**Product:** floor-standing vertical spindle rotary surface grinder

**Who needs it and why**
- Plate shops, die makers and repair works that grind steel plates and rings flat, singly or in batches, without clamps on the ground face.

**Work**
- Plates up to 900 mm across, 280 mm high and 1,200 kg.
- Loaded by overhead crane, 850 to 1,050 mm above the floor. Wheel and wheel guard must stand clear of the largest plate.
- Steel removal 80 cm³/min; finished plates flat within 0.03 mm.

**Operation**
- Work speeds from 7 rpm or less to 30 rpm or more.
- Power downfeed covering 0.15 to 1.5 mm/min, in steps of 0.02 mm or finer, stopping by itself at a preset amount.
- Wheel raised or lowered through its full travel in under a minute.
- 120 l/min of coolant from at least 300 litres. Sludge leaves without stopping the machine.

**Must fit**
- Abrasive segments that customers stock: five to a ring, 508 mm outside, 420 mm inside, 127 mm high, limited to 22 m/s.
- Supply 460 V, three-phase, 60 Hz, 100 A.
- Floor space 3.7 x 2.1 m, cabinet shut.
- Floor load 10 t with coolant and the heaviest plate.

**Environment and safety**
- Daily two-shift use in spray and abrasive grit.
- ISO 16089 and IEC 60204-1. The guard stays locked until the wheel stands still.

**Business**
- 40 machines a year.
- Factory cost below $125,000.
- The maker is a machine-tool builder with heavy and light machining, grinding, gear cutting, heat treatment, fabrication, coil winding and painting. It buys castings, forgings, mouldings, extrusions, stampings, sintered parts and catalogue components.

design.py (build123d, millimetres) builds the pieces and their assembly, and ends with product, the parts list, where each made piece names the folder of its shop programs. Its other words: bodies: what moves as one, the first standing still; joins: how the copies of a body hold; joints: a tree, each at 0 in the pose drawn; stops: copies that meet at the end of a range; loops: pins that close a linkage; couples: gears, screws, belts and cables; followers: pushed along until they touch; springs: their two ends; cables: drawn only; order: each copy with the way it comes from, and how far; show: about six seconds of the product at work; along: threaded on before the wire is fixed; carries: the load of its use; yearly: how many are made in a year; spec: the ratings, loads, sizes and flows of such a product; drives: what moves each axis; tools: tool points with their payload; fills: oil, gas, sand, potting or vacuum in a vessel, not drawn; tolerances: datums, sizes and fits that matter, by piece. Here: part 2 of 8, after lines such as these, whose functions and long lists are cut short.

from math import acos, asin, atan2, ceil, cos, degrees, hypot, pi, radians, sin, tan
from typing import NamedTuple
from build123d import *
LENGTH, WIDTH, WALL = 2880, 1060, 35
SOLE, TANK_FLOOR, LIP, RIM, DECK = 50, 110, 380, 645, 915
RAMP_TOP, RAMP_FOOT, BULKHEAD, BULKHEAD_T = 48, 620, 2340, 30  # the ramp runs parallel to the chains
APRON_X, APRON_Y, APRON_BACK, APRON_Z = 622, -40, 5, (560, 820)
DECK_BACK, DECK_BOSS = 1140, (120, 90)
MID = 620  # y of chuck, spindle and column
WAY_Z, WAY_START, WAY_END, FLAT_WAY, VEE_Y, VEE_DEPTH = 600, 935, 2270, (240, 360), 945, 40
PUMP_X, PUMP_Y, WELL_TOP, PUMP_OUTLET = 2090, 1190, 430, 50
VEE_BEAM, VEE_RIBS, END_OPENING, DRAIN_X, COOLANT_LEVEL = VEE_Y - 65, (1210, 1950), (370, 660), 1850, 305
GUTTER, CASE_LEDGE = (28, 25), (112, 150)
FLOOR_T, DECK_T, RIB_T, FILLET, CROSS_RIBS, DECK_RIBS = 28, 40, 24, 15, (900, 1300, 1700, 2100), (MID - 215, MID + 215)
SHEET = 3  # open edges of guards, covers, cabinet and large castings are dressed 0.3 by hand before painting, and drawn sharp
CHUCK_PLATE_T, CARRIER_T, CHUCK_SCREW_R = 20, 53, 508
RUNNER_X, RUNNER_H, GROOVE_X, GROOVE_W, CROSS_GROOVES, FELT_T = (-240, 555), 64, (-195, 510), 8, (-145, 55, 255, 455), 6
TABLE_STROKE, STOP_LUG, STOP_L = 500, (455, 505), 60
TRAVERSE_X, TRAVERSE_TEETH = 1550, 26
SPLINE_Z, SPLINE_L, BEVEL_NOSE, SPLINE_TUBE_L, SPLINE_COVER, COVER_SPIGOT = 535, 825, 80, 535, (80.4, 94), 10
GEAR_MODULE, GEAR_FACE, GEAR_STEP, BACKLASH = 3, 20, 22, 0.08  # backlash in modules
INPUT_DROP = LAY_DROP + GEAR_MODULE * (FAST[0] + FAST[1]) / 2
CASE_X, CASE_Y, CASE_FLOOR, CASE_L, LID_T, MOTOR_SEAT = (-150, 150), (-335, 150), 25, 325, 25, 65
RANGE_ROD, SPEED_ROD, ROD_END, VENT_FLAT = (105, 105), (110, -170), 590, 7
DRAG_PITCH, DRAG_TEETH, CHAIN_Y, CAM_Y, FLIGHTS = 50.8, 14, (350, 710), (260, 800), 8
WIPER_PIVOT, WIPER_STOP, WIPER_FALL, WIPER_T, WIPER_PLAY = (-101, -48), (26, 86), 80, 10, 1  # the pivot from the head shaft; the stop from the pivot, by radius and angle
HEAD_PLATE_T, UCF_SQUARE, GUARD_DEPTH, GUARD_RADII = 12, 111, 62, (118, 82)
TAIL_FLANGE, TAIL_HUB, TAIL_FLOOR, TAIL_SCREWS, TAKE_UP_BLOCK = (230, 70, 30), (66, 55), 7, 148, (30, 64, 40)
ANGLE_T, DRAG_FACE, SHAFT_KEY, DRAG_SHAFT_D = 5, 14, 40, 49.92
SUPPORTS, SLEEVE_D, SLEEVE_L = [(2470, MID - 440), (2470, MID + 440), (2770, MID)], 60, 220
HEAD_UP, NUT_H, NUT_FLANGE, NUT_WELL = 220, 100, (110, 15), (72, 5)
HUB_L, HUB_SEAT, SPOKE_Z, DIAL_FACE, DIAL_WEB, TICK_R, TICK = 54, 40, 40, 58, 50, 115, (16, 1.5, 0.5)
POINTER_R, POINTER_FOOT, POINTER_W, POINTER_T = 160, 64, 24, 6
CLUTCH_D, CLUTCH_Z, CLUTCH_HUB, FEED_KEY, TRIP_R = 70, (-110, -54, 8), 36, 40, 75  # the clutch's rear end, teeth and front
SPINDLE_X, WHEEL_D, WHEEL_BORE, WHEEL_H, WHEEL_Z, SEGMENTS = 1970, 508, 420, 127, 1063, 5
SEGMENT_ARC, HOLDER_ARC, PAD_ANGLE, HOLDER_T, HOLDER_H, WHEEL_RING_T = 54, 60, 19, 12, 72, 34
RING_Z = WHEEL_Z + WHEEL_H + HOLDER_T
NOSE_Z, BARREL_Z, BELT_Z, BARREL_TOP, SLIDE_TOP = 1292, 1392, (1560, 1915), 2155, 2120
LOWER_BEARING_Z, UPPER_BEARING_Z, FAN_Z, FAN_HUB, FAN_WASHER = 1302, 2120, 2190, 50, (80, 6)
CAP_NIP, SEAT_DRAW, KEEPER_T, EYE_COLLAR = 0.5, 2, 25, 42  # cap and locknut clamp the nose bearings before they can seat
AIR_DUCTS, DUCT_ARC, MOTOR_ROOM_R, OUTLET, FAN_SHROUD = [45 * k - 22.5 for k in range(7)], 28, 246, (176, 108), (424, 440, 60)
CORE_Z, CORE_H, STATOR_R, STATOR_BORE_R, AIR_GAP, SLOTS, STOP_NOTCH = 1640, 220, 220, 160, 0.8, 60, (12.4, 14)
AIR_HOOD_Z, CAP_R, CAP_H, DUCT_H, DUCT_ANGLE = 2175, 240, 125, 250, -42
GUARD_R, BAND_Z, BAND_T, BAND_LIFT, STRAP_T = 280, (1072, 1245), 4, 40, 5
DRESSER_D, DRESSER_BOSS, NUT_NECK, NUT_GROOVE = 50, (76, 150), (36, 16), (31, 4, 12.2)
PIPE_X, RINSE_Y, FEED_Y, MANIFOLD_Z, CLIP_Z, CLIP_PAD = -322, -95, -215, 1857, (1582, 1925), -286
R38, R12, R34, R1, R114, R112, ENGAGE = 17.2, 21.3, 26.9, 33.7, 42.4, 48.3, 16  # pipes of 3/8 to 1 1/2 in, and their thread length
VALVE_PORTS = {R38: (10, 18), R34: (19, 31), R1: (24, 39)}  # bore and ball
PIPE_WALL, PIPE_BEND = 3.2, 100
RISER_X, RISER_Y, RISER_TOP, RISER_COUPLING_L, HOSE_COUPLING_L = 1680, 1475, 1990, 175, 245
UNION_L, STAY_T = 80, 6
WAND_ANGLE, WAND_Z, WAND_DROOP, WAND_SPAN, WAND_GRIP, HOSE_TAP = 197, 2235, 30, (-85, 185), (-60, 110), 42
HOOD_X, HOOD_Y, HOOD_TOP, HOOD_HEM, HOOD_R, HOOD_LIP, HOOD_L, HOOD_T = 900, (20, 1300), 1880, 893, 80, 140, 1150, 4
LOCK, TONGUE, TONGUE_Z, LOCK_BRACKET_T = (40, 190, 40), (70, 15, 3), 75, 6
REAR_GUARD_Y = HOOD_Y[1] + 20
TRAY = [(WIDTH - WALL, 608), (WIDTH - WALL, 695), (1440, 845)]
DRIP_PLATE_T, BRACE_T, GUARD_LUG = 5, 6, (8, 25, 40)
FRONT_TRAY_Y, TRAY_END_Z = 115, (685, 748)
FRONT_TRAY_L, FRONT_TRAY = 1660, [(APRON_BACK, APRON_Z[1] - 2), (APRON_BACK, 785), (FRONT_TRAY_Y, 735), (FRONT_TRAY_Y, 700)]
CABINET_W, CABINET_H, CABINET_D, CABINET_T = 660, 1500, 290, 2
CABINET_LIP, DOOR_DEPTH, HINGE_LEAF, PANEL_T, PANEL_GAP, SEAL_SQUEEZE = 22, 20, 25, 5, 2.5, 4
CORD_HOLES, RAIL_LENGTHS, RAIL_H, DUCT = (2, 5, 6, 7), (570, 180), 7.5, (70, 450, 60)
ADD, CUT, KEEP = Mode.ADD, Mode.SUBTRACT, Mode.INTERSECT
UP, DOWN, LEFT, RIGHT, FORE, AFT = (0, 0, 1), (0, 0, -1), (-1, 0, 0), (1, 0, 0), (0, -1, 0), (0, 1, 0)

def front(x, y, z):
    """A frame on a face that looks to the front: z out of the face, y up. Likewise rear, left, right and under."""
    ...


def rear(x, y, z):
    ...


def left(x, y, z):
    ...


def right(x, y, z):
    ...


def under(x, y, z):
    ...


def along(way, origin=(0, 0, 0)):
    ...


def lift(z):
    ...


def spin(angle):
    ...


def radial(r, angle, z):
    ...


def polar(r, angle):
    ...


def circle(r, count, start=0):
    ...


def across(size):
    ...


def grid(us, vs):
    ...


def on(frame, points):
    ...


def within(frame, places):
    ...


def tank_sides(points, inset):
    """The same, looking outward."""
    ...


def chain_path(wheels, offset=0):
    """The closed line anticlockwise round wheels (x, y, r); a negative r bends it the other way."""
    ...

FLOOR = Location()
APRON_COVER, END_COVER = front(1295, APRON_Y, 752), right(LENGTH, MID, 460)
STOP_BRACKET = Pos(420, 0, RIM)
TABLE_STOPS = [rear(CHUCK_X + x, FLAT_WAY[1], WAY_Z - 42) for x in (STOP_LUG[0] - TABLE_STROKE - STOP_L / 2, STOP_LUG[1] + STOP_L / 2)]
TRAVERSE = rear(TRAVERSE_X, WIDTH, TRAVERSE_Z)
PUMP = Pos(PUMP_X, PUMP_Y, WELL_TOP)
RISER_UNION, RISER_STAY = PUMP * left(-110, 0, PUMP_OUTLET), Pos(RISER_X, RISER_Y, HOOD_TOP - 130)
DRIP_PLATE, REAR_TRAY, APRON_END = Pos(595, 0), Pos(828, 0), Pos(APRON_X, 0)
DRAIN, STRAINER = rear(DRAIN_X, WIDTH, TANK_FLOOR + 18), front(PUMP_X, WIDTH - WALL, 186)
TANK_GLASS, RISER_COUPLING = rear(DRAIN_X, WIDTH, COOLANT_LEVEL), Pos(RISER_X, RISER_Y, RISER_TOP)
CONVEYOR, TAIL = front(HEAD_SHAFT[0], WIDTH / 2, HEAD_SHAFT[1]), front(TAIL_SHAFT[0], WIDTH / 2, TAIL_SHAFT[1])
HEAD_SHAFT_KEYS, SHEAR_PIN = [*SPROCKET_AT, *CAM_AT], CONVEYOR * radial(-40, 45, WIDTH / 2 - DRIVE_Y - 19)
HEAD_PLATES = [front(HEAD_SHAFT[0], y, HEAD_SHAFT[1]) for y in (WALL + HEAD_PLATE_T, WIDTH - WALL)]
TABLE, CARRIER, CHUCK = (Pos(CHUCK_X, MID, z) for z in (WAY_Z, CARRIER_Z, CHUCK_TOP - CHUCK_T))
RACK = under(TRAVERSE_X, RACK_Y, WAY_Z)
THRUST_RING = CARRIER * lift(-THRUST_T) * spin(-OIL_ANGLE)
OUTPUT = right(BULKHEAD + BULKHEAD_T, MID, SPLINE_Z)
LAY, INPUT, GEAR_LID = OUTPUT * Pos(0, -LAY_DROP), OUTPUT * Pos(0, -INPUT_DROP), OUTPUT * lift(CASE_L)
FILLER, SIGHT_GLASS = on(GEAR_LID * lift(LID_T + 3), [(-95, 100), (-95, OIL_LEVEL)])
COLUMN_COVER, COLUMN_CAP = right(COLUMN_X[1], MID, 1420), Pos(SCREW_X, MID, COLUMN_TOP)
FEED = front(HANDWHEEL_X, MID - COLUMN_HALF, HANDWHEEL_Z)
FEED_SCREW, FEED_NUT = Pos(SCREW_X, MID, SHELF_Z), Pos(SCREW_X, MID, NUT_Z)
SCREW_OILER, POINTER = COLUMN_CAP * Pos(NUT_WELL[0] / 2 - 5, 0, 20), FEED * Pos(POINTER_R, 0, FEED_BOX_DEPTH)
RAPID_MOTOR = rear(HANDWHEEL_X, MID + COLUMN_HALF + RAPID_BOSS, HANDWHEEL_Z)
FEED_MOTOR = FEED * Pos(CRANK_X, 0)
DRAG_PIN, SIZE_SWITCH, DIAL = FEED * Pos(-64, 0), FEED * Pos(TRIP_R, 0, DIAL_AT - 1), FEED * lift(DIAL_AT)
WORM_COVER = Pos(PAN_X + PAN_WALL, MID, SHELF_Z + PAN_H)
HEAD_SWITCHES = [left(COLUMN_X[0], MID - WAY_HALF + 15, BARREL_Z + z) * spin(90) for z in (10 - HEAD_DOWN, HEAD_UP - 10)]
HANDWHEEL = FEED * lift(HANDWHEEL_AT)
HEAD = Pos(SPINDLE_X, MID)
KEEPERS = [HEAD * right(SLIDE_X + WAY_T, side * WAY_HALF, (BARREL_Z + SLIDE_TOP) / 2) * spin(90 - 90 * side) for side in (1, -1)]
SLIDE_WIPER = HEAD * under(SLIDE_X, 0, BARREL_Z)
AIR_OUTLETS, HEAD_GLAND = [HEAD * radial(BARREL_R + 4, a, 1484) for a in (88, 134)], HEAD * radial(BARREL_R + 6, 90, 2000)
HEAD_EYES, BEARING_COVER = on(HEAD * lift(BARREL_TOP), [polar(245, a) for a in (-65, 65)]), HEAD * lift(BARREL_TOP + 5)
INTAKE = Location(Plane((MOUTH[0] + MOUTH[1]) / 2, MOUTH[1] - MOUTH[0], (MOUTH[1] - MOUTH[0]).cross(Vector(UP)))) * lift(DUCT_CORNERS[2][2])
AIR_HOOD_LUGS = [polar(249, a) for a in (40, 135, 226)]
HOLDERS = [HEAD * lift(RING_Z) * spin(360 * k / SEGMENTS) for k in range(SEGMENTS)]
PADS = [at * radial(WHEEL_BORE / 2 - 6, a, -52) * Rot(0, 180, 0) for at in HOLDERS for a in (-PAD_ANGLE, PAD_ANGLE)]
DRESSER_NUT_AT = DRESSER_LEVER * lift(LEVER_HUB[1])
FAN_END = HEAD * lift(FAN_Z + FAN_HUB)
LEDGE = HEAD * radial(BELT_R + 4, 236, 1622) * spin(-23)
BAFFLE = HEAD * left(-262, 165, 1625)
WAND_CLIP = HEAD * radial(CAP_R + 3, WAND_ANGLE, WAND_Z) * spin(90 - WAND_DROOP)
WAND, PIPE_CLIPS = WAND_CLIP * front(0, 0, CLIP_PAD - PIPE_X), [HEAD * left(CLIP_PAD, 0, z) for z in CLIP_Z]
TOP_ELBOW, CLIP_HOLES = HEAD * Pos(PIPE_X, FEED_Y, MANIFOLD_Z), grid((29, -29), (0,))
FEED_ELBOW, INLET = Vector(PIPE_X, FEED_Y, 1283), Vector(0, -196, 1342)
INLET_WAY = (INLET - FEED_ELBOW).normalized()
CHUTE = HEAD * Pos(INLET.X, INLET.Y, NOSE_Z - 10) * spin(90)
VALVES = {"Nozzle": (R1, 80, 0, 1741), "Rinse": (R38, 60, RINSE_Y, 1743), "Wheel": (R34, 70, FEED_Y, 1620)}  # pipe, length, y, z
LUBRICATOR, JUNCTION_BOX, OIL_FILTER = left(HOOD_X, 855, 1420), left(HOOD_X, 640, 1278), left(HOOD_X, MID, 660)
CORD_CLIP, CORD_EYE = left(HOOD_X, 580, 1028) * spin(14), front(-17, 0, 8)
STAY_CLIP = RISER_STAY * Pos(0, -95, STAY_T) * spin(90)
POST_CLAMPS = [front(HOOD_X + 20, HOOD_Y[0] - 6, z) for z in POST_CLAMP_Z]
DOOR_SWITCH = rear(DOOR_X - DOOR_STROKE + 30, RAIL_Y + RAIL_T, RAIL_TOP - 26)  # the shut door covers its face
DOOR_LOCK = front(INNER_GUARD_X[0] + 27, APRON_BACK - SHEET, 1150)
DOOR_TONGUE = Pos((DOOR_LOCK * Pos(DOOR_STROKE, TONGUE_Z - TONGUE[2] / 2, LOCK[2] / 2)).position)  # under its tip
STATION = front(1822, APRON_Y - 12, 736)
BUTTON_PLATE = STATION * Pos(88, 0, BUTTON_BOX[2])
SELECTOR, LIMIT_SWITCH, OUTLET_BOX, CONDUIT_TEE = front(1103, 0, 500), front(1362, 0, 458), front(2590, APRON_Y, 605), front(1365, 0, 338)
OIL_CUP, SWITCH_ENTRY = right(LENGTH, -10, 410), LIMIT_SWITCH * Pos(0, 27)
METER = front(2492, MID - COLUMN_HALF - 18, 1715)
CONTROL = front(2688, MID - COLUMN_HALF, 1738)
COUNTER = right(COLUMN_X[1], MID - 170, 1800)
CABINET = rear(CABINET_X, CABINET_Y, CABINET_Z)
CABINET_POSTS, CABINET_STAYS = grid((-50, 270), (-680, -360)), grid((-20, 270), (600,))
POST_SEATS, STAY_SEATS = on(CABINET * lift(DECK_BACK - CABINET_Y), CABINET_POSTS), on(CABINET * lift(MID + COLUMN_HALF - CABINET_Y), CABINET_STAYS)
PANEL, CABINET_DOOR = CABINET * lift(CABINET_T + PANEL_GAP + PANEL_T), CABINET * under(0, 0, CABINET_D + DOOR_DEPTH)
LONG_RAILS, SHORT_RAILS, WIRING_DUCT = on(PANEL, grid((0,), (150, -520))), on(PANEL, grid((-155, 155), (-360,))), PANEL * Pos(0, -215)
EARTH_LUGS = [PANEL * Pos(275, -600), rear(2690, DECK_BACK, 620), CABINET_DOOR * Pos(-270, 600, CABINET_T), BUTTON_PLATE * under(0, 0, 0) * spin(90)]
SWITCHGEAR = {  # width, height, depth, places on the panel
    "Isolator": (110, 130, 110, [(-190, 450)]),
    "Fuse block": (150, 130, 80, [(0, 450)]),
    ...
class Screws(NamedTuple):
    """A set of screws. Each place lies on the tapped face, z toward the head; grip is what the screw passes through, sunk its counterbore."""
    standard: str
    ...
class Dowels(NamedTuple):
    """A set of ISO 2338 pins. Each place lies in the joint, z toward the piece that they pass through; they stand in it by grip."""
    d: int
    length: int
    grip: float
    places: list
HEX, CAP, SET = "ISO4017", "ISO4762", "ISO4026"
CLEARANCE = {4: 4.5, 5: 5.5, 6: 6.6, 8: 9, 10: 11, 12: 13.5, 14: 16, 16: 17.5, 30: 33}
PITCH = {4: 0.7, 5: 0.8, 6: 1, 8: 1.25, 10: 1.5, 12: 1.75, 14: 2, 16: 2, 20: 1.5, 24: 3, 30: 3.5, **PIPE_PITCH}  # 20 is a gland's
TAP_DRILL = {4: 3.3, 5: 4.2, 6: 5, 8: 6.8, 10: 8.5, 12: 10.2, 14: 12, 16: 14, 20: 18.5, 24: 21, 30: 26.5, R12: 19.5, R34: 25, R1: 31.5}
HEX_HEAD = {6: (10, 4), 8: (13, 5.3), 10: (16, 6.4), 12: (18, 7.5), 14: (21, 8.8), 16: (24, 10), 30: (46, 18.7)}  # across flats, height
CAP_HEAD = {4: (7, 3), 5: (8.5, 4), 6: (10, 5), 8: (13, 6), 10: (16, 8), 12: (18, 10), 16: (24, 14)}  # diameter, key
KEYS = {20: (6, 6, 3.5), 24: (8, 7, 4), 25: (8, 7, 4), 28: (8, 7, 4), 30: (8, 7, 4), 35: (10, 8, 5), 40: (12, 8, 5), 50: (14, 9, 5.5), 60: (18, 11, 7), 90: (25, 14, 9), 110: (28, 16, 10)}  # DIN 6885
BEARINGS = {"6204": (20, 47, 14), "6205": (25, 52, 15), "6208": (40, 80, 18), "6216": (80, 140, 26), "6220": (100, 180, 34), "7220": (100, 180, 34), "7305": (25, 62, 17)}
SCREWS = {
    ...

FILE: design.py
    "Column cover screw": Screws(HEX, 8, 16, SHEET, on(COLUMN_COVER, grid((-150, 150), (-220, 0, 220)))),
    "Column cap screw": Screws(CAP, 10, 35, 20, on(COLUMN_CAP, grid((-50, 70), (-88, 88)))),
    "Feed box screw": Screws(CAP, 10, 130, 114, on(FEED, [(-85, -155), (222, -155), (222, 85), (90, 170)]), 21),
    "Rapid motor screw": Screws(HEX, 10, 25, 10, on(RAPID_MOTOR, circle(82.5, 4, 45))),
    "Feed motor screw": Screws(CAP, 5, 20, 8, on(FEED_MOTOR, circle(50, 4, 45))),
    "Clutch screw": Screws(CAP, 5, 20, CLUTCH_Z[2], on(FEED, circle(43, 4, 45))),
    "Worm cover screw": Screws(CAP, 6, 12, 2, on(WORM_COVER * right(0, 0, -18), grid((-60, 60), (0,)))),
    "Trip screw": Screws(CAP, 5, 6, 0, [DIAL * under(TRIP_R, 0, DIAL_WEB)]),
    "Counter screw": Screws(CAP, 5, 12, 4, on(COUNTER, grid((-44, 44), (0,)))),
    "Head switch screw": Screws(CAP, 5, 12, 4, [p for at in HEAD_SWITCHES for p in on(at, grid((-8, 8), (-28,)))]),
    "Pointer screw": Screws(CAP, 6, 16, POINTER_T, on(POINTER, grid((34, POINTER_FOOT - 11), (0,)))),
    "Handwheel screw": Screws(CAP, 6, 12, 2, [HANDWHEEL * lift(HUB_L)]),
    "Feed nut screw": Screws(CAP, 6, 25, NUT_FLANGE[1], on(FEED_NUT * under(0, 0, 0), circle(47.5, 4, 45))),
    "Fan screw": Screws(HEX, 16, 50, FAN_WASHER[1] + 1, [FAN_END * lift(-1)]),
    "Keeper screw": Screws(HEX, 16, 50, KEEPER_T, [p for at in KEEPERS for p in on(at, [(30, 160 * k) for k in range(-2, 3)])]),  # a spanner reaches them from the side
    "Nut screw": Screws(SET, 8, 8, 0, [DRESSER_NUT_AT * radial(NUT_GROOVE[0] / 2 + 8.1, 0, sum(NUT_GROOVE[1:]) / 2)]),
    "Slide wiper screw": Screws(CAP, 6, 20, FELT_T + 2, on(SLIDE_WIPER, grid((-18,), (-225, -75, 75, 225)))),
    "Screen screw": Screws(CAP, 6, 12, 2, [p for at in AIR_OUTLETS for p in on(at, grid(across(OUTLET[0] + 22), (-45, 45)))]),
    "Bearing cover screw": Screws(CAP, 6, 20, 8, on(BEARING_COVER, circle(81, 3))),
    "Bearing cap screw": Screws(CAP, 8, 20, 6, on(HEAD * under(0, 0, NOSE_Z), circle(108, 6, 30)), 9),
    "Wheel hood screw": Screws(HEX, 10, 25, 10, on(HEAD * under(0, 0, NOSE_Z), circle(150, 6))),
    "Chute screw": Screws(CAP, 6, 20, 10, on(CHUTE, grid((14,), (-21, 21)))),
    "Stator stop screw": Screws(CAP, 12, 60, 34, [HEAD * radial(STATOR_R + 20, 90, CORE_Z + CORE_H / 2)], 12),
    "End shield screw": Screws(CAP, 10, 35, 9, on(HEAD * lift(BARREL_TOP), circle(245, 4, 20)), 11),
    "Air hood screw": Screws(CAP, 10, 130, CAP_H - 11, on(HEAD * lift(AIR_HOOD_Z), AIR_HOOD_LUGS), 15),
    "Filter screw": Screws(HEX, 6, 12, 4, on(HEAD * lift(AIR_HOOD_Z) * INTAKE, grid((-198, 198), (-70, 70)))),
    "Wheel ring screw": Screws(CAP, 12, 40, WHEEL_RING_T - 13, on(HEAD * under(0, 0, RING_Z + WHEEL_RING_T), circle(220, SEGMENTS, 180 / SEGMENTS)), 13),
    "Holder screw": Screws(CAP, 10, 35, 23.5, [p for at in HOLDERS for p in on(at, [polar(r, a) for r in (215, 245) for a in (-14, 14)])], 10.5),
    "Segment screw": Screws(SET, 10, 16, 0, [at * lift(16) for at in PADS]),
    "Band screw": Screws(HEX, 8, 12, BAND_T, [HEAD * radial(GUARD_R, a, BAND_Z[1] - 30) for a in (40, 160, 280)]),
    "Ledge screw": Screws(HEX, 8, 16, SHEET, on(LEDGE, grid((-35, 35), (-14,)))),
    "Baffle screw": Screws(HEX, 8, 16, SHEET, on(BAFFLE, grid((0,), (0, 220)))),
    "Clip screw": Screws(CAP, 6, 50, 35, [p for at in PIPE_CLIPS for p in on(at, CLIP_HOLES)]),
    "Wand screw": Screws(CAP, 6, 50, 35, on(WAND_CLIP, CLIP_HOLES)),
    "Hood screw": Screws(HEX, 12, 30, HOOD_T, [left(HOOD_X + HOOD_T, MID + dy, z) for dy in (-218, 218) for z in (700, 921)]),
    "Blanking screw": Screws(CAP, 4, 8, 0, [left(HOOD_X, y, z) for y, z in (*grid((390, 510), (1555, 1685)), (60, 1640))]),  # in spare mounting holes
    "Cord clip screw": Screws(CAP, 4, 8, 2, [CORD_CLIP]),
    "Stay clip screw": Screws(CAP, 4, 8, 2, [STAY_CLIP]),
    "Post clamp screw": Screws(CAP, 6, 50, 44, POST_CLAMPS),
    "Flap screw": Screws(HEX, 6, 10, 4, [rear(HOOD_X + 25, HOOD_Y[0], z) for z in (930, 1210, 1490)]),
    "Lubricator screw": Screws(CAP, 6, 16, 4 + HOOD_T, on(LUBRICATOR * lift(-HOOD_T), grid((-108, 108), (60,)))),
    "Junction box screw": Screws(CAP, 4, 8, 4, on(JUNCTION_BOX, grid((-58, 58), (0,)))),
    "Oil filter screw": Screws(CAP, 4, 8, 4, on(OIL_FILTER, grid((-38, 38), (0,)))),
    "Door switch screw": Screws(CAP, 5, 10, 4, on(DOOR_SWITCH, grid((-21, 21), (0,)))),
    "Lock screw": Screws(HEX, 6, 12, SHEET, on(DOOR_LOCK * under(0, 0, 0), grid((0,), (-40, 70)))),
    "Tongue screw": Screws(CAP, 5, 10, TONGUE[2], on(DOOR_TONGUE, grid((46, 62), (0,)))),
    "Button box screw": Screws(CAP, 8, 25, 8, on(STATION, grid((-60, 240), (-35, 35)))),
    "Button plate screw": Screws(CAP, 5, 12, SHEET, on(BUTTON_PLATE, grid((-188, 0, 188), (-66, 66)))),
    "Selector screw": Screws(CAP, 5, 12, 4, on(SELECTOR, grid((-52, 52), (0,)))),
    "Limit switch screw": Screws(CAP, 5, 12, 4, on(LIMIT_SWITCH, grid((-40, 40), (0,)))),
    "Outlet box screw": Screws(CAP, 5, 12, 4, on(OUTLET_BOX, grid((-58, 58), (0,)))),
    "Conduit tee screw": Screws(CAP, 5, 12, 4, on(CONDUIT_TEE, grid((-25, 25), (-26,)))),
    "Meter screw": Screws(CAP, 4, 25, 16, on(METER, grid((-41, 41), (-49, 49)))),
    "Control screw": Screws(CAP, 6, 16, 4, on(CONTROL, grid((0,), (-120, 120)))),
    "Cabinet screw": Screws(HEX, 12, 30, CABINET_T + PANEL_GAP + PANEL_T, on(CABINET, CABINET_POSTS + CABINET_STAYS)),
    "Base earth screw": Screws(HEX, 6, 12, 2, EARTH_LUGS[1:2]),
    "Switchgear screw": Screws(CAP, 5, 10, 5, [PANEL * Pos(u, v + side * (h / 2 + 8)) for _, h, _, places in SWITCHGEAR.values() for u, v in places for side in (-1, 1)]),
    "Mounting rail screw": Screws(CAP, 5, 6, 1, [at * Pos(side * (length / 2 - 10), 0) for rails, length in zip((LONG_RAILS, SHORT_RAILS), RAIL_LENGTHS) for at in rails for side in (-1, 1)]),
    "Duct screw": Screws(CAP, 4, 8, 2, on(WIRING_DUCT, grid((0,), (-190, 190)))),
}
ALIKE = {  # sets that take the same screw or pin
    "Sheet screw": ("End cover screw", "Tray screw", "Rear guard screw", "Wiper blade screw", "Column cover screw", "Ledge screw", "Baffle screw", "Front tray screw"),
    "Switch screw": ("Table switch screw", "Head switch screw", "Button plate screw", "Selector screw", "Limit switch screw", "Outlet box screw", "Conduit tee screw", "Counter screw"),
    "Wiper screw": ("Flat wiper screw", "Vee wiper screw", "Slide wiper screw", "Bearing cover screw", "Chute screw"),
    "Set screw": ("Head sprocket screw", "Tail sprocket screw", "Cam screw", "Segment screw"),
    "Rail screw": ("Rail screw", "Front guard screw", "Return guide screw", "Drip plate screw", "Brace screw", "Conveyor motor screw", "Traverse motor screw"),
    "Screen screw": ("Screen screw", "Strainer screw", "Handwheel screw", "Way cover screw", "Worm cover screw"),
    "Switchgear screw": ("Switchgear screw", "Door switch screw", "Brush holder screw", "Tongue screw"),
    "Small screw": ("Duct screw", "Blanking screw", "Cord clip screw", "Stay clip screw", "Junction box screw", "Oil filter screw"),
    "Mounting screw": ("Apron cover screw", "Control screw", "Lubricator screw", "Pointer screw", "Brush cover screw"),
    "Flight screw": ("Flight screw", "Filter screw", "Lock screw", "Base earth screw"),
    "Stop screw": ("Table stop screw", "Stator stop screw", "Ring gear screw", "Chuck screw"),
    "Feed motor screw": ("Feed motor screw", "Clutch screw"),
    "Mounting rail screw": ("Mounting rail screw", "Trip screw"),
    "Clip screw": ("Clip screw", "Wand screw", "Post clamp screw"),
    "Foot screw": ("Pump screw", "Chain guard screw"),
    "Plate screw": ("Head plate screw", "Chuck motor screw", "Bevel box screw", "Hood screw", "Cabinet screw"),
    "Cap screw": ("Rack screw", "Gear case screw", "Wheel ring screw"),
    "Box screw": ("Guard lid screw", "Button box screw"),
    "Housing screw": ("Rapid motor screw", "Wheel hood screw", "Shoe screw"),
    "Bearing cap screw": ("Bearing cap screw", "Wiper stop screw"),
    "Holder screw": ("Holder screw", "End shield screw", "Column cap screw"),
    "Air hood screw": ("Air hood screw", "Feed box screw"),
    "Keeper screw": ("Keeper screw", "Fan screw"),
    "Insert screw": ("Insert screw", "Nut screw"),
    "Gear lid dowel": ("Gear lid dowel", "Rack dowel"),
    "Gear case dowel": ("Gear case dowel", "Thrust ring dowel"),
}
SCREW_OF = {name: screw for screw, sets in ALIKE.items() for name in sets}
# Rack, thrust ring, chuck, gear lid and gear case are fitted first; then their dowel holes are finish-reamed through all the pieces at once.
DOWELS = {
    "Rack dowel": Dowels(8, 40, 18, on(RACK, grid((-61, 561), (0,)))),
    "Thrust ring dowel": Dowels(10, 36, 12, on(THRUST_RING, circle(267, 2, 112.5))),
    "Chuck dowel": Dowels(12, 60, 40, on(CHUCK * under(0, 0, 0), circle(CHUCK_SCREW_R, 2, 90))),
    "Gear case dowel": Dowels(10, 36, 19, on(OUTPUT, [(-164, 5), (164, -185)])),
    "Gear lid dowel": Dowels(8, 40, 24, on(GEAR_LID, [(-141, 35), (141, -95)])),
}

FITTINGS = {  # malleable iron; each port: way, pipe, reach from the centre, male
    "Main tee": [(UP, R1, 40, False), (DOWN, R1, 92, True), (FORE, R34, 40, False)],
    "Branch tee": [(AFT, R34, -RINSE_Y - 24, True), (FORE, R34, 35, False), (DOWN, R38, 100, True)],
    "Top elbow": [(AFT, R34, RINSE_Y - FEED_Y - 19, True), (DOWN, R34, 218, True)],
    "Union": [(UP, R34, 36, False), (DOWN, R34, 103, True)],
    "Bottom elbow": [(UP, R34, 35, False), (INLET_WAY, R34, 40, False)],
    "Inlet elbow": [(-INLET_WAY, R34, 40, False), (DOWN, R34, INLET.Z - NOSE_Z + 10, True)],
    "Nozzle": [(UP, R1, 42, False), (Vector(0, -0.8, -0.6), R1, 50, False)],
}


# ---------------------------------------------------------------- features
def rounded_path(points, radii, closed):
    """Lines through the points, with an arc of the given radius at each corner."""
    stations = []
    for k, (p, r) in enumerate(zip(points, radii)):
        if not r:
            stations.append([p])
            continue
        a, b = (points[k - 1] - p).normalized(), (points[(k + 1) % len(points)] - p).normalized()
        half = acos(a.dot(b)) / 2
        stations.append([p + a * (r / tan(half)), p + (a + b).normalized() * (r / sin(half) - r), p + b * (r / tan(half))])
    edges = []
    for k, here in enumerate(stations):
        after = stations[(k + 1) % len(stations)][0]
        if len(here) == 3:
            edges.append(Edge.make_three_point_arc(*here))
        if (closed or k < len(stations) - 1) and (after - here[-1]).length > 1e-6:
            edges.append(Edge.make_line(here[-1], after))
    return Wire(edges)


def outline(corners):
    """A face from corners (u, v) or (u, v, radius)."""
    return Face(rounded_path([Vector(*c[:2]) for c in corners], [c[2] if len(c) > 2 else 0 for c in corners], True))


def oblong(us, vs, r=0):
    return [(us[0], vs[0], r), (us[1], vs[0], r), (us[1], vs[1], r), (us[0], vs[1], r)]


def sector(radii, arc, r):
    """A part of a ring, evenly about x, with round corners."""
    with BuildSketch(mode=Mode.PRIVATE) as s:
        add(Face(Wire.make_circle(radii[1]), [Wire.make_circle(radii[0])]).moved(spin(180)))
        add(outline([(0, 0), polar(2 * radii[1], -arc / 2), polar(2 * radii[1], arc / 2)]), mode=KEEP)
        fillet(s.vertices(), r)
    return s.sketch.face()


def folded(line, t, r):
    """The section of a bent sheet that lies to the left of the line. r is the inside radius, unless a corner names its own."""
    points = [Vector(*c[:2]) for c in line]
    ways = [(b - a).normalized() for a, b in zip(points, points[1:])]
    near, far = [], []
    for corner, p, a, b in zip(line, points, ways[:1] + ways, ways + ways[-1:]):
        q = p + Vector(-a.Y - b.Y, a.X + b.X) * (t / (1 + a.dot(b)))
        inside, turn = corner[2] if len(corner) > 2 else r, a.cross(b).Z
        near.append((p.X, p.Y, 0 if abs(turn) < 1e-9 else inside + t * (turn > 0)))
        far.append((q.X, q.Y, 0 if abs(turn) < 1e-9 else inside + t * (turn < 0)))
    return near + far[::-1]


def prism(axis, section, span, mode=ADD, at=FLOOR):
    """Extrudes a section along x (drawn in y, z), y (drawn in x, z) or z (drawn in x, y)."""
    face = outline(section) if isinstance(section, list) else section
    frame = at * {"x": right(span[0], 0, 0), "y": front(0, span[1], 0), "z": lift(span[0])}[axis]
    extrude(face.moved(frame), span[1] - span[0], dir=Plane(frame).z_dir, mode=mode)


def block(xs, ys, zs, mode=ADD, r=0, at=FLOOR):
    prism("z", oblong(sorted(xs), sorted(ys), r), zs, mode, at)


def room(axis, section, span, r=FILLET):
    """Cores out a prism whose two ends are filleted."""
    with BuildPart(mode=Mode.PRIVATE) as core:
        prism(axis, section, span)
        ends = core.edges().group_by({"x": Axis.X, "y": Axis.Y, "z": Axis.Z}[axis])
        fillet(ends[0] + ends[-1], r)
    add(core.part, mode=CUT)


def disc(d, zs, mode=ADD, at=FLOOR):
    """A cylinder along z of the frame, or of each frame in a list."""
    add([Solid.make_cylinder(d / 2, zs[1] - zs[0], Plane(frame * lift(zs[0]))) for frame in (at if isinstance(at, list) else [at])], mode=mode)


def ball(d, centre=(0, 0, 0), mode=ADD):
    add(Solid.make_sphere(d / 2).moved(Pos(*centre)), mode=mode)


def hexagon(flats, zs, mode=ADD, at=FLOOR):
    prism("z", circle(flats / 2 / cos(pi / 6), 6), zs, mode, at)


def turned(profile, mode=ADD, at=FLOOR, arc=360):
    """Revolves a section (r, z) about z; a part of a turn lies evenly about x."""
    revolve(outline(profile).moved(at * spin(-(arc % 360) / 2) * front(0, 0, 0)), Axis(at.position, Plane(at).z_dir), arc, mode=mode)


def chamfered(profile, c):
    """An anticlockwise section (r, z) with a chamfer on each outer corner that has room for it."""
    points, corners = [Vector(p) for p in profile], []
    for before, p, after in zip(points[-1:] + points, points, points[1:] + points[:1]):
        a, b = before - p, after - p
        outer = p.X > 0 and a.cross(b).Z < 0 and min(a.length, b.length) > 2 * c
        corners += [p + v.normalized() * c for v in (a, b)] if outer else [p]
    return [(p.X, p.Y) for p in corners]


def stepped(start, steps, bore=0, mode=ADD, at=FLOOR, edge=0):
    """A turned body from z = start through steps (diameter, z at its end), with chamfers of edge."""
    profile, z = [(bore / 2, start)], start
    for d, end in steps:
        profile += [(d / 2, z), (d / 2, end)]
        z = end
    profile.append((bore / 2, z))
    turned(chamfered(profile, edge) if edge else profile, mode, at)


def bent(d, bore, points, r):
    """A rod or pipe through the points, with bends of radius r."""
    points = [Vector(p) for p in points]
    start = Plane(points[0], z_dir=points[1] - points[0])
    section = Face(Wire.make_circle(d / 2, start), [Wire.make_circle(bore / 2, start)] if bore else [])
    sweep(section, rounded_path(points, [0] + [r] * (len(points) - 2) + [0], False))


def key_shape(d, z, length, mode=CUT):
    """The seat of a round-ended key on the +x side of a shaft, with its middle at z; added, it is the key."""
    width, height, depth = KEYS[d]
    prism("x", oblong(across(width), (z - length / 2, z + length / 2), width / 2), (d / 2 - depth, d / 2 - depth + height), mode)


def keyed_bore(d, zs, play=0):
    width, height, depth = KEYS[d]
    disc(d, zs, CUT)
    block((0, d / 2 - depth + height + 0.3), across(width + play), zs, CUT)


def cross_hole(z, d=6):
    disc(d, (-30, 30), CUT, right(0, 0, z))


def gear_outline(module, teeth, phase=0, backlash=BACKLASH, addendum=1):
    """Involute teeth of 20 degrees with the root fillets that a hob leaves, one of them centred at the angle phase; backlash in modules."""
    pitch, slope, step, nose = module * teeth / 2, tan(radians(20)), 360 / teeth, 0.2 * module
    base, root, tip = pitch * cos(radians(20)), pitch - 1.25 * module, pitch + addendum * module
    corner = module * (pi / 2 + backlash) / 2 - (pitch - root) * slope - nose * tan(radians(35))

    def flank(r):
        roll = acos(min(base / r, 1))
        return r, degrees((pi / 2 - backlash) / teeth + slope - radians(20) - tan(roll) + roll)

    def fillet_at(lean):
        rolled, (down, aside) = (pitch - root - nose) * tan(radians(lean)), polar(nose, lean)
        return hypot(root + nose - down, rolled + aside), step / 2 - degrees(atan2(rolled + aside, root + nose - down) + (corner - rolled) / pitch)

    foot, land, gap, leans = fillet_at(70)[0], flank(tip)[1], fillet_at(0)[1], (0, 35, 55, 64) if teeth < 25 else (0, 48)
    points = [*map(fillet_at, leans), *(flank(foot + (tip - foot) * k / len(leans)) for k in range(len(leans) + 1))]
    curves = [points[k:k + 3] for k in range(0, len(points) - 1, 2)]
    tooth = [*([(r, side * a) for r, a in curve] for curve in curves for side in (-1, 1)), [(tip, a) for a in (-land, 0, land)], [(root, a) for a in (gap, step / 2, step - gap)]]
    return Face(Wire([Edge.make_three_point_arc(*(polar(r, phase + step * k + a) for r, a in arc)) for k in range(teeth) for arc in tooth]))


def cut_teeth(module, teeth, span, phase=0):
    """Cuts the gaps into a turned blank."""
    prism("z", Face(Wire.make_circle(module * (teeth / 2 + 2)), [gear_outline(module, teeth, phase, addendum=1.1).outer_wire()]), span, CUT)


def tapped_steps(d, depth):
    """Where a tapped hole under z = 0 starts, and its steps: core hole, then thread."""
    return -depth - ceil(2 * PITCH[d]), [(TAP_DRILL[d], -depth), (d, 0)]


def tap(d, depth, places):
    for at in places:
        stepped(*tapped_steps(d, depth), mode=CUT, at=at)


def drill(frame, *names):
    """Counterbores, clearance holes and tapped holes of the named screws, in the piece that stands at frame."""
    holes = []
    for s in (SCREWS[name] for name in names):
        start, steps = tapped_steps(s.d, s.depth)
        if s.grip:
            steps.append((CLEARANCE[s.d], s.grip))
        if s.sunk:
            steps.append((CAP_HEAD[s.d][0] + 2, s.grip + s.sunk))
        with BuildPart(mode=Mode.PRIVATE) as hole:
            stepped(start, steps)
        holes += [hole.part.moved(at) for at in within(frame, s.places)]
    add(holes, mode=CUT)


def ream(frame, *names, through=0):
    """Holes of the named dowels, as far as through above the joint."""
    for s in (DOWELS[name] for name in names):
        disc(s.d, (s.grip - s.length - 3, through), CUT, within(frame, s.places))


# ---------------------------------------------------------------- bought standard parts
def make_screw(standard, d, length):
    with BuildPart() as p:
        turned([(0, 0), (0, -length), (d / 2 - 0.6, -length), (d / 2, 0.6 - length), (d / 2, 0)])
        if standard == HEX:
            hexagon(HEX_HEAD[d][0], (0, HEX_HEAD[d][1]))
        elif standard == CAP:
            disc(CAP_HEAD[d][0], (0, d))
            hexagon(CAP_HEAD[d][1], (0.45 * d, d), CUT)
        else:
            hexagon(d / 2, (-d / 2, 0), CUT)
    return p.part


def screws(name):
    sets = [SCREWS[one] for one in ALIKE.get(name, [name])]
    return each([at * lift(s.grip) for s in sets for at in s.places], make_screw(sets[0].standard, sets[0].d, sets[0].length))


def dowels(name):
    sets = [DOWELS[one] for one in ALIKE.get(name, [name])]
    return each([at * lift(s.grip - s.length) for s in sets for at in s.places], make_pin(sets[0].d, sets[0].length))


def each(places, piece):
    return [at * piece for at in places]


def make_nut(d, flats, height):
    with BuildPart() as p:
        hexagon(flats, (0, height))
        disc(d, (0, height), CUT)
    return p.part


def make_stop_nut():  # ISO 7040 M6
    with BuildPart() as p:
        add(make_nut(6, 10, 5.2))
        stepped(5.2, [(9, 7)], 6)
    return p.part


def make_ring(bore, outside, height, edge=0):
    with BuildPart() as p:
        stepped(0, [(outside, height)], bore, edge=edge)
    return p.part


def make_lip_seal(bore, outside, width):  # DIN 3760 A, open toward +z
    lip, rim = bore / 2, outside / 2
    with BuildPart() as p:
        turned([(lip + 1, 0), (rim, 0), (rim, width), (rim - 1.5, width), (rim - 1.5, 2), (lip + 2.5, 2), (lip + 2.5, width - 1), (lip - 0.3, width - 1), (lip - 0.3, width - 2.5)])
    return p.part


def make_o_ring(bore, cord):
    with BuildPart() as p:
        Torus((bore + cord) / 2, cord / 2)
    return p.part

def make_plug(d, flats):
    with BuildPart() as p:
        stepped(-14, [(d, 0), (d + 6, 4)])
        hexagon(flats, (4, 14))
    return p.part


def make_filler():
    with BuildPart() as p:
        add(make_plug(R12, 22))
        disc(20, (14, 44))
        stepped(0, [(18, 24), (30, 40)], at=rear(0, 0, 32))
    return p.part


def make_sight_glass():
    with BuildPart() as p:
        add(make_plug(R12, 22))
        disc(16, (12, 14), CUT)
    return p.part


def make_meter_unit():
    with BuildPart() as p:
        stepped(-8, [(8, 0), (9, 24)])
        hexagon(11, (0, 12))
        hexagon(10, (16, 24))
        disc(4, (-8, 24), CUT)
    return p.part


def make_gland(d, cable):  # EN 62444
    with BuildPart() as p:
        stepped(-10, [(d, 0), (d + 2, 30)], edge=0.8)
        hexagon(d + 4, (0, 5))
        hexagon(d + 4, (10, 22))
        disc(cable, (-10, 30), CUT)
    return p.part


def make_bar(length, width, height):
    with BuildPart() as p:
        Box(length, width, height, align=Align.MIN)
    return p.part


def make_grease_nipple():  # DIN 71412 A
    with BuildPart() as p:
        stepped(-6, [(8, 0), (5.5, 7)])
        hexagon(9, (0, 3))
        ball(6.5, (0, 0, 8))
    return p.part


def make_bearing(number, ring):
    bore, outside, width = BEARINGS[number]
    track = bore + 0.32 * (outside - bore)
    return make_ring(bore, track, width) if ring == "inner" else make_ring(track + 0.1, outside, width)


def make_locknut(d, outside, height):
    with BuildPart() as p:
        stepped(0, [(outside, height)], d)
        with PolarLocations(outside / 2, 4):
            Box(6, 8, 2 * height, mode=CUT)
    return p.part


def make_key(d, length):
    with BuildPart() as p:
        key_shape(d, 0, length, ADD)
    return p.part


def make_pin(d, length):
    with BuildPart() as p:
        disc(d, (0, length))
    return p.part


def make_stud(d, length):
    with BuildPart() as p:
        disc(d, (-length, 0))
    return p.part


def make_flange_motor(flange, spigot, holes, hole, thick, body, length, shaft):
    """IEC B5 motor: its seat is z = 0, its body above."""
    with BuildPart() as p:
        stepped(-3.5, [(spigot, 0), (flange, thick), (body - 50, 56), (body - 20, length - 70), (body, length)])
        fillet(p.edges().sort_by(Axis.Z)[-1], 18)
        with Locations(lift((length - 14) / 2)), PolarLocations(body / 2 - 8, 20):
            Box(14, 5, length - 126)
        block((-body / 2 - 42, 20 - body / 2), (-45, 45), (88, 178), r=6)  # terminal box
        disc(hole, (0, thick), CUT, on(FLOOR, circle(holes / 2, 4, 45)))
        disc(shaft + 0.1, (-4, 80), CUT)
    return p.part


def make_motor_shaft(d, length, key):
    with BuildPart() as p:
        stepped(-length, [(d + 0.02, -3), (d, 80)])
        key_shape(d, key / 2 + 4 - length, key)
    return p.part


def make_gearmotor(centres, body, length):
    """Worm gearmotor with an output flange on z = 0; its motor points along x."""
    with BuildPart() as p:
        stepped(0, [(160, 10), (90, 45)])
        block((-centres - 8, centres + 8), (-centres - 8, centres + 40), (45, 25 + body), r=22)
        motor = right(0, centres, 35 + body / 2)
        stepped(centres - 20, [(body - 60, centres + 25), (body, centres + 37), (body - 16, length - 60), (body, length)], at=motor)
        block((centres + 50, centres + 125), (centres - 38, centres + 38), (body, body + 65), r=6)  # terminal box
        disc(9, (0, 10), CUT, on(FLOOR, circle(70, 4, 45)))
        disc(25.1, (0, 80), CUT)
    return p.part


def make_fitting(name):
    ports = FITTINGS[name]
    size = max(d for _, d, _, _ in ports)
    with BuildPart() as p:
        ball(size + 16)
        for k, (way, d, reach, male) in enumerate(ports):
            stepped(8, [(d + 7 - k, 26), (d, reach)] if male else [(d + 9 - k, reach - 7), (d + 14, reach)], at=along(way))
        if name == "Union":
            hexagon(52, (-12, 14))
        if name == "Top elbow":
            stepped(15, [(16, 30), (12, HOSE_TAP)])
        ball(size, mode=CUT)
        for way, d, reach, male in ports:
            stepped(0, [(d - 9, reach)] if male else [(d - 10, reach - ENGAGE), (d, reach)], mode=CUT, at=along(way))
    return p.part


def make_valve(name):
    d, length = VALVES[name][:2]
    bore, ball_d = VALVE_PORTS[d]
    with BuildPart() as p:
        hexagon(d + 8, across(length))
        disc(d + 20, across(length - 28))
        disc(20, (0, d / 2 + 20), at=left(0, 0, 0))
        stepped(-length / 2, [(d, ENGAGE - length / 2), (bore, length / 2 - ENGAGE), (d, length / 2)], mode=CUT)
        ball(ball_d + 0.1, mode=CUT)
        disc(10.1, (0, d / 2 + 20), CUT, left(0, 0, 0))
    return p.part


def make_valve_lever(name, length):
    """Lever, stem and ball; the ball's bore lies along the lever."""
    d = VALVES[name][0]
    (bore, ball_d), centre = VALVE_PORTS[d], -d / 2 - 20
    with BuildPart() as p:
        ball(ball_d, (0, 0, centre))
        disc(10, (centre, 6))
        disc(bore, across(ball_d), CUT, rear(0, 0, centre))
        block((-10, 10), (-12, 30), (0, 4), r=5)
        block((-11, 11), (22, length), (1, 11), r=8)
    return p.part


def make_enclosure(width, height, depth, screw=5):
    """A switch or junction box with a lid and two fixing ears."""
    with BuildPart() as p:
        block(across(width), across(height), (0, depth - 6), r=8)
        block(across(width + 3), across(height + 3), (depth - 6, depth), r=9)
        block(across(width + 30), (-10, 10), (0, 4), r=5)
        disc(CLEARANCE[screw], (0, 4), CUT, on(FLOOR, grid(across(width + 16), (0,))))
    return p.part


# ---------------------------------------------------------------- base
def base_casting():
    tank, below = (WALL, WIDTH - WALL), TANK_FLOOR - FLOOR_T
    relief = [(30, 0), (30, LIP - 36, 20), (RAMP_FOOT - 6, below, 300), (BULKHEAD, below, 20), (BULKHEAD, 0)]
    with BuildPart() as p:
        prism("y", [(0, SOLE), (LENGTH, SOLE), (LENGTH, DECK), (BULKHEAD, DECK), (BULKHEAD, RIM), (168, RIM, 12), (124, 580, 70), (104, LIP, 15), (0, LIP)], (0, WIDTH))
        fillet(p.edges().filter_by(Axis.Z).group_by(Axis.X)[0], 28)
        # apron, and the deck that it runs into
        block((APRON_X, 2400), (APRON_Y, APRON_BACK), APRON_Z, r=8)
        block((2290, LENGTH), (APRON_Y, WALL), (APRON_Z[0], DECK), r=8)
        block((2400, LENGTH), (APRON_Y, WALL), (LIP, DECK), r=8)
        block((2315, 2420), (-20, 10), (355, APRON_Z[0]), r=8)
        prism("x", [(WIDTH, LIP), (DECK_BACK, LIP + 80, 30), (DECK_BACK, DECK, 8), (WIDTH, DECK)], (BULKHEAD, LENGTH))
        # plain pads for the maker's mark, the size plate and the button box
        prism("y", Face(chain_path([(378, 380, 125), (510, 392, 88)])), (-7, 0))
        prism("y", oblong((860, 1068), (316, 432), 12), (-6, 0))
        prism("y", oblong((1445, 2150), (662, 812), 10), (APRON_Y - 12, APRON_Y))
        block((PUMP_X - 140, PUMP_X + 140), (WIDTH - 30, PUMP_Y + 135), (SOLE, WELL_TOP), r=25)  # pump well
        # tank with its ramp, and the ribbed relief under it
        room("y", [(-40, LIP), (RAMP_TOP, LIP), (RAMP_FOOT, TANK_FLOOR, 300), (BULKHEAD, TANK_FLOOR, 20), (BULKHEAD, DECK + 40), (-40, DECK + 40)], tank)
        bays = [tank[0], *(y + side * RIB_T / 2 for y in CHAIN_Y for side in (-1, 1)), tank[1]]
        for span in zip(bays[::2], bays[1::2]):
            room("y", relief, span, 10)
        for x in CROSS_RIBS:
            prism("y", oblong((x - RIB_T / 2, x + RIB_T / 2), (SOLE + 4, below + 10), 6), (WALL - 10, WIDTH - WALL + 10))
        # the gearbox's room with its pad, ribs and bosses under the column
        room("z", oblong((BULKHEAD + BULKHEAD_T - 5, LENGTH - FLOOR_T), tank, 20), (0, DECK - DECK_T))
        room("z", [(2430, -8, 20), (LENGTH - FLOOR_T - 20, -8, 20), (LENGTH - FLOOR_T - 20, DECK_BACK - WALL, 20), (BULKHEAD + WALL, DECK_BACK - WALL, 20),
                   (BULKHEAD + WALL, WIDTH - 2 * WALL, 20), (2430, WIDTH - 2 * WALL, 20)], (LIP + 110, DECK - DECK_T - 20))
        block(across(360), (CASE_Y[0] - 2, CASE_Y[1] + 2), (-10, 0), r=16, at=OUTPUT)
        for y in DECK_RIBS:
            prism("x", oblong((y - RIB_T / 2, y + RIB_T / 2), (DECK - 180, DECK - 10), 8), (BULKHEAD + 10, LENGTH - 10))
        disc(DECK_BOSS[0], (DECK - DECK_BOSS[1], DECK), at=on(FLOOR, SUPPORTS))
        block(*map(across, END_OPENING), (-30, 0), CUT, 12, END_COVER)
        for side in (-1, 1):  # the gearbox slides in on these ledges
            block((BULKHEAD + 20, LENGTH - 10), [MID + side * y for y in CASE_LEDGE], (TANK_FLOOR, SPLINE_Z + CASE_Y[0] - 2))
        disc(78, (-BULKHEAD_T - COVER_SPIGOT, -BULKHEAD_T), at=OUTPUT)  # centres the spline's cover
        disc(60, (-BULKHEAD_T - COVER_SPIGOT, 0), CUT, OUTPUT)
        # the pump's well, open to the tank under the tail bearing
        room("z", oblong((PUMP_X - 120, PUMP_X + 120), (WIDTH, PUMP_Y + 115), 20), (below, WELL_TOP - 25))
        block(across(230), across(90), (-WALL - 20, 1), CUT, FILLET, STRAINER)
        disc(150, (-30, 0), CUT, PUMP)
        # flat and vee way on their beams
        prism("x", [(FLAT_WAY[0], WAY_Z), (FLAT_WAY[0], WAY_Z - 100, 8), (FLAT_WAY[1], WAY_Z - 100), (FLAT_WAY[1], WAY_Z)], (WAY_START, BULKHEAD))
        room("x", oblong((FLAT_WAY[0] + 30, FLAT_WAY[1] - 40), (WAY_Z - 140, WAY_Z - 45), 20), (WAY_START + 30, BULKHEAD - 10))
        with Locations(*[(WAY_START + RIB_T / 2 + 290 * k, (WALL + FLAT_WAY[0]) / 2, WAY_Z - 75) for k in range(5)]):
            Box(RIB_T, FLAT_WAY[0] - WALL + 20, 110)
        prism("x", [(VEE_BEAM, WAY_Z), (VEE_Y - VEE_DEPTH, WAY_Z), (VEE_Y, WAY_Z - VEE_DEPTH), (VEE_Y + VEE_DEPTH, WAY_Z), (tank[1] + 10, WAY_Z),
                    (tank[1] + 10, WAY_Z - 125), (VEE_BEAM, WAY_Z - 120, 12)], (WAY_START, BULKHEAD))
        for span in ((WAY_START + 30, VEE_RIBS[0]), (VEE_RIBS[0] + RIB_T, TRAVERSE_X - 50), (TRAVERSE_X + 50, VEE_RIBS[1]), (VEE_RIBS[1] + RIB_T, BULKHEAD - 20)):
            room("x", oblong((VEE_BEAM + 30, tank[1] - 10), (WAY_Z - 165, WAY_Z - 72), 20), span)
        disc(55, (VEE_BEAM - WIDTH, 0), CUT, TRAVERSE)
        block((WAY_START, WAY_END), (VEE_Y - 8, VEE_Y + 8), (WAY_Z - VEE_DEPTH - 4, WAY_Z), CUT)  # relief and run-outs for the cutter
        block((WAY_END, BULKHEAD), FLAT_WAY, (WAY_Z - 12, WAY_Z), CUT)
        block((WAY_END, BULKHEAD - FILLET), (VEE_BEAM, tank[1] - FILLET), (WAY_Z - VEE_DEPTH - 4, WAY_Z), CUT)
        block((WAY_START, BULKHEAD - 2 * FILLET), (tank[1] - GUTTER[0], tank[1]), (WAY_Z - GUTTER[1], WAY_Z), CUT)  # leads the tray's drips past the vee
        # lifting hole and pockets
        disc(82, (0, WIDTH), CUT, rear(150, 0, 168))
        for side in tank_sides([(2313, 166)], 0):
            block(across(140), (SOLE - 166, 78), (-125, 0), at=side)
            block(across(90), across(102), (-100, 0), CUT, 8, side)
        block(across(268), across(108), (-5, 0), CUT, 14, APRON_COVER)
        block(across(252), across(92), (-5, 0), ADD, 8, APRON_COVER)
        block(across(200), across(60), (-50, 0), CUT, 12, APRON_COVER)
    return p.part


BASE_SCREWS = ("Apron cover screw", "End cover screw", "Stop bracket screw", "Table stop screw", "Table switch screw", "Rail screw", "Tray screw", "Drip plate screw",
               "Front guard screw", "Traverse motor screw", "Pump screw", "Strainer screw", "Head plate screw", "Tail bearing screw", "Tension block screw",
               "Return guide screw", "Shoe screw", "Chain guard screw", "Gear case screw", "Column bolt", "Button box screw", "Selector screw", "Limit switch screw",
               "Outlet box screw", "Conduit tee screw", "Base earth screw", "Apron screw", "Front tray screw", "Brace screw")


def make_base():
    with BuildPart() as p:
        add(base_casting())
        disc(16, (-WALL, 0), CUT, SWITCH_ENTRY)
        tap(R34, ENGAGE + 4, [OIL_CUP])
        tap(R1, WALL + FILLET, [DRAIN])
        tap(R12, WALL, [TANK_GLASS])
        tap(16, 24, POST_SEATS)
        drill(FLOOR, *BASE_SCREWS)
        ream(FLOOR, "Gear case dowel")
    return p.part


def make_strainer():
    with BuildPart() as p:
        add(make_cover(290, 114, 2, STRAINER, "Strainer screw"))
        with BuildSketch():
            with GridLocations(8, 0, 27, 1):
                SlotOverall(84, 3, rotation=90)
        extrude(amount=2, mode=CUT)
    return p.part


def make_levelling_wedge():
    with BuildPart() as p:
        block(across(130), (-115, 105), (0, 18), r=8)
        prism("x", [(-75, 18), (100, 18), (100, SOLE), (-20, SOLE), (-75, 40)], across(100))
        disc(16, (0, 26), at=front(0, -75, 32))
        hexagon(24, (22, 36), at=front(0, -75, 32))
    return p.part


def make_cover(width, height, thickness, frame, screw):
    with BuildPart() as p:
        block(across(width), across(height), (0, thickness), r=10)
        drill(frame, screw)
    return p.part


def make_apron_cover():
    return make_cover(256, 96, 10, APRON_COVER, "Apron cover screw")


def make_end_cover():
    motor = END_COVER.inverse() * right(LENGTH, MID, SPLINE_Z - INPUT_DROP)
    with BuildPart() as p:
        add(make_cover(440, END_OPENING[1] + 30, SHEET, END_COVER, "End cover screw"))
        disc(228, (0, SHEET), CUT, motor)
        block((-158, 0), across(100), (0, SHEET), CUT, 6, motor)
        disc(16, (0, SHEET), CUT, on(motor * Pos(0, INPUT_DROP), (RANGE_ROD, SPEED_ROD)))
        disc(30, (0, LENGTH), CUT, within(END_COVER, [SIGHT_GLASS]))
    return p.part


def make_stop_bracket():
    with BuildPart() as p:
        prism("y", [(0, 0), (116, 0), (116, 122), (98, 122), (98, 50, 10), (0, 50)], (0, WALL))
        drill(STOP_BRACKET, "Stop bracket screw")
    return p.part


def make_table_stop():
    with BuildPart() as p:
        block(across(STOP_L), across(STOP_L), (0, 40))
        drill(TABLE_STOPS[0], "Table stop screw")
    return p.part


def make_drip_plate():
    with BuildPart() as p:
        prism("x", folded(TRAY, DRIP_PLATE_T, 5), (0, 230))
        drill(DRIP_PLATE, "Drip plate screw")
    return p.part


def make_rear_tray():
    with BuildPart() as p:
        prism("x", folded(TRAY, SHEET, 5), (0, 1495))
        drill(REAR_TRAY, "Tray screw")
    return p.part


def make_front_tray():  # leads the door rail's drips back into the tank
    with BuildPart() as p:
        prism("x", folded(FRONT_TRAY, SHEET, 5), (0, FRONT_TRAY_L))
        drill(APRON_END, "Front tray screw")
    return p.part


def make_tray_end():
    (low, high), edge = TRAY_END_Z, FRONT_TRAY_Y + 2 * SHEET
    with BuildPart() as p:
        prism("x", [(APRON_Y, low, 4), (edge, low, 8), (edge, high, 8), (APRON_Y + 10, APRON_Z[1], 8), (APRON_Y, APRON_Z[1], 4)], (-SHEET, 0))
    return p.part


def make_pump_case():
    with BuildPart() as p:
        stepped(-270, [(140, -200), (100, 0), (240, 14), (130, 90), (150, 280)])
        disc(58, (0, 110), at=left(0, 0, PUMP_OUTLET))
        stepped(20, [(32, 110 - ENGAGE), (R114, 110)], mode=CUT, at=left(0, 0, PUMP_OUTLET))
        disc(30, (-240, PUMP_OUTLET), CUT, Pos(-30, 0))
        stepped(-270, [(60, -262), (124, -210), (20.1, 120)], mode=CUT)
        drill(PUMP, "Pump screw")
    return p.part


def make_pump_rotor():
    with BuildPart() as p:
        stepped(-254, [(24, -244), (90, -240), (20, 120)])
        with Locations(lift(-252)), PolarLocations(33, 6):
            Box(22, 3, 18, rotation=(0, 0, 25))
    return p.part


RISER_PATH = [(RISER_UNION.position.X - UNION_L + ENGAGE - RISER_X, PUMP_Y - RISER_Y, 0), (0, PUMP_Y - RISER_Y, 0), (0, 0, 0), (0, 0, RISER_TOP - WELL_TOP - PUMP_OUTLET)]


def make_riser():
    with BuildPart() as p:
        bent(R114, R114 - 2 * PIPE_WALL, RISER_PATH, PIPE_BEND)
    return p.part


def make_riser_union():  # undone to lift the pump out
    with BuildPart() as p:
        stepped(-ENGAGE, [(R114, 6), (54, UNION_L)], 32)
        hexagon(70, (30, 54))
        disc(R114, (UNION_L - ENGAGE, UNION_L), CUT)
    return p.part


def make_riser_coupling():
    with BuildPart() as p:
        stepped(-ENGAGE, [(54, 26), (66, 116), (54, 134), (62, 146), (52, RISER_COUPLING_L)])
        hexagon(62, (-ENGAGE, 8))
        stepped(-ENGAGE, [(R114, 0), (32, RISER_COUPLING_L)], mode=CUT)
    return p.part


def make_riser_stay():
    foot = REAR_GUARD_Y + SHEET - RISER_Y
    with BuildPart() as p:
        prism("z", [(-35, foot), (35, foot), (35, 35, 30), (-35, 35, 30)], (0, STAY_T))
        disc(R114 + 1.6, (0, STAY_T), CUT)
        drill(RISER_STAY, "Stay clip screw")
    return p.part


# ---------------------------------------------------------------- sludge conveyor
def make_head_plate():
    u, v = WIPER_PIVOT
    ear = [(-81, v + 46, 6), (u - 15, v + 36, 10), (u - 15, v - 15, 10), (-81, v - 25, 6)]
    with BuildPart() as p:
        prism("z", [(-81, -174, 4), (186, -174, 4), (186, 60, 4), (76, 60, 6), (76, 77, 4), (-81, 77, 4), *ear], (0, HEAD_PLATE_T))
        disc(62, (0, HEAD_PLATE_T), CUT)
        disc(10, (0, HEAD_PLATE_T), CUT, Pos(u, v))
        drill(HEAD_PLATES[0], "Head plate screw", "Flange bearing bolt", "Wiper stop screw")
    return p.part


def make_flange_bearing():  # UCF 210
    with BuildPart() as p:
        block(across(143), across(143), (0, 16), r=16)
        disc(112, (0, 40))
        disc(63.1, (0, 40), CUT)
        disc(16, (0, 16), CUT, on(FLOOR, grid(across(UCF_SQUARE), across(UCF_SQUARE))))
    return p.part


def make_flange_bearing_insert():
    with BuildPart() as p:
        stepped(0, [(63, 54)], 50)
        disc(8, (0, 12), CUT, radial(22, 90, 47))
    return p.part


def make_head_shaft():
    with BuildPart() as p:
        stepped(-585, [(DRAG_SHAFT_D, 505)], edge=1.5)
        for z in HEAD_SHAFT_KEYS:
            key_shape(50, z, SHAFT_KEY)
        disc(6, (0, 80), CUT, within(CONVEYOR, [SHEAR_PIN]))
    return p.part


TAIL_JOURNAL = [WIDTH / 2 - WALL - z for z in (TAIL_HUB[1] + 0.3, TAIL_FLOOR + 1)]
TAIL_SEATS = [(50, TAIL_HUB[1] - 7), (52, TAIL_HUB[1])]
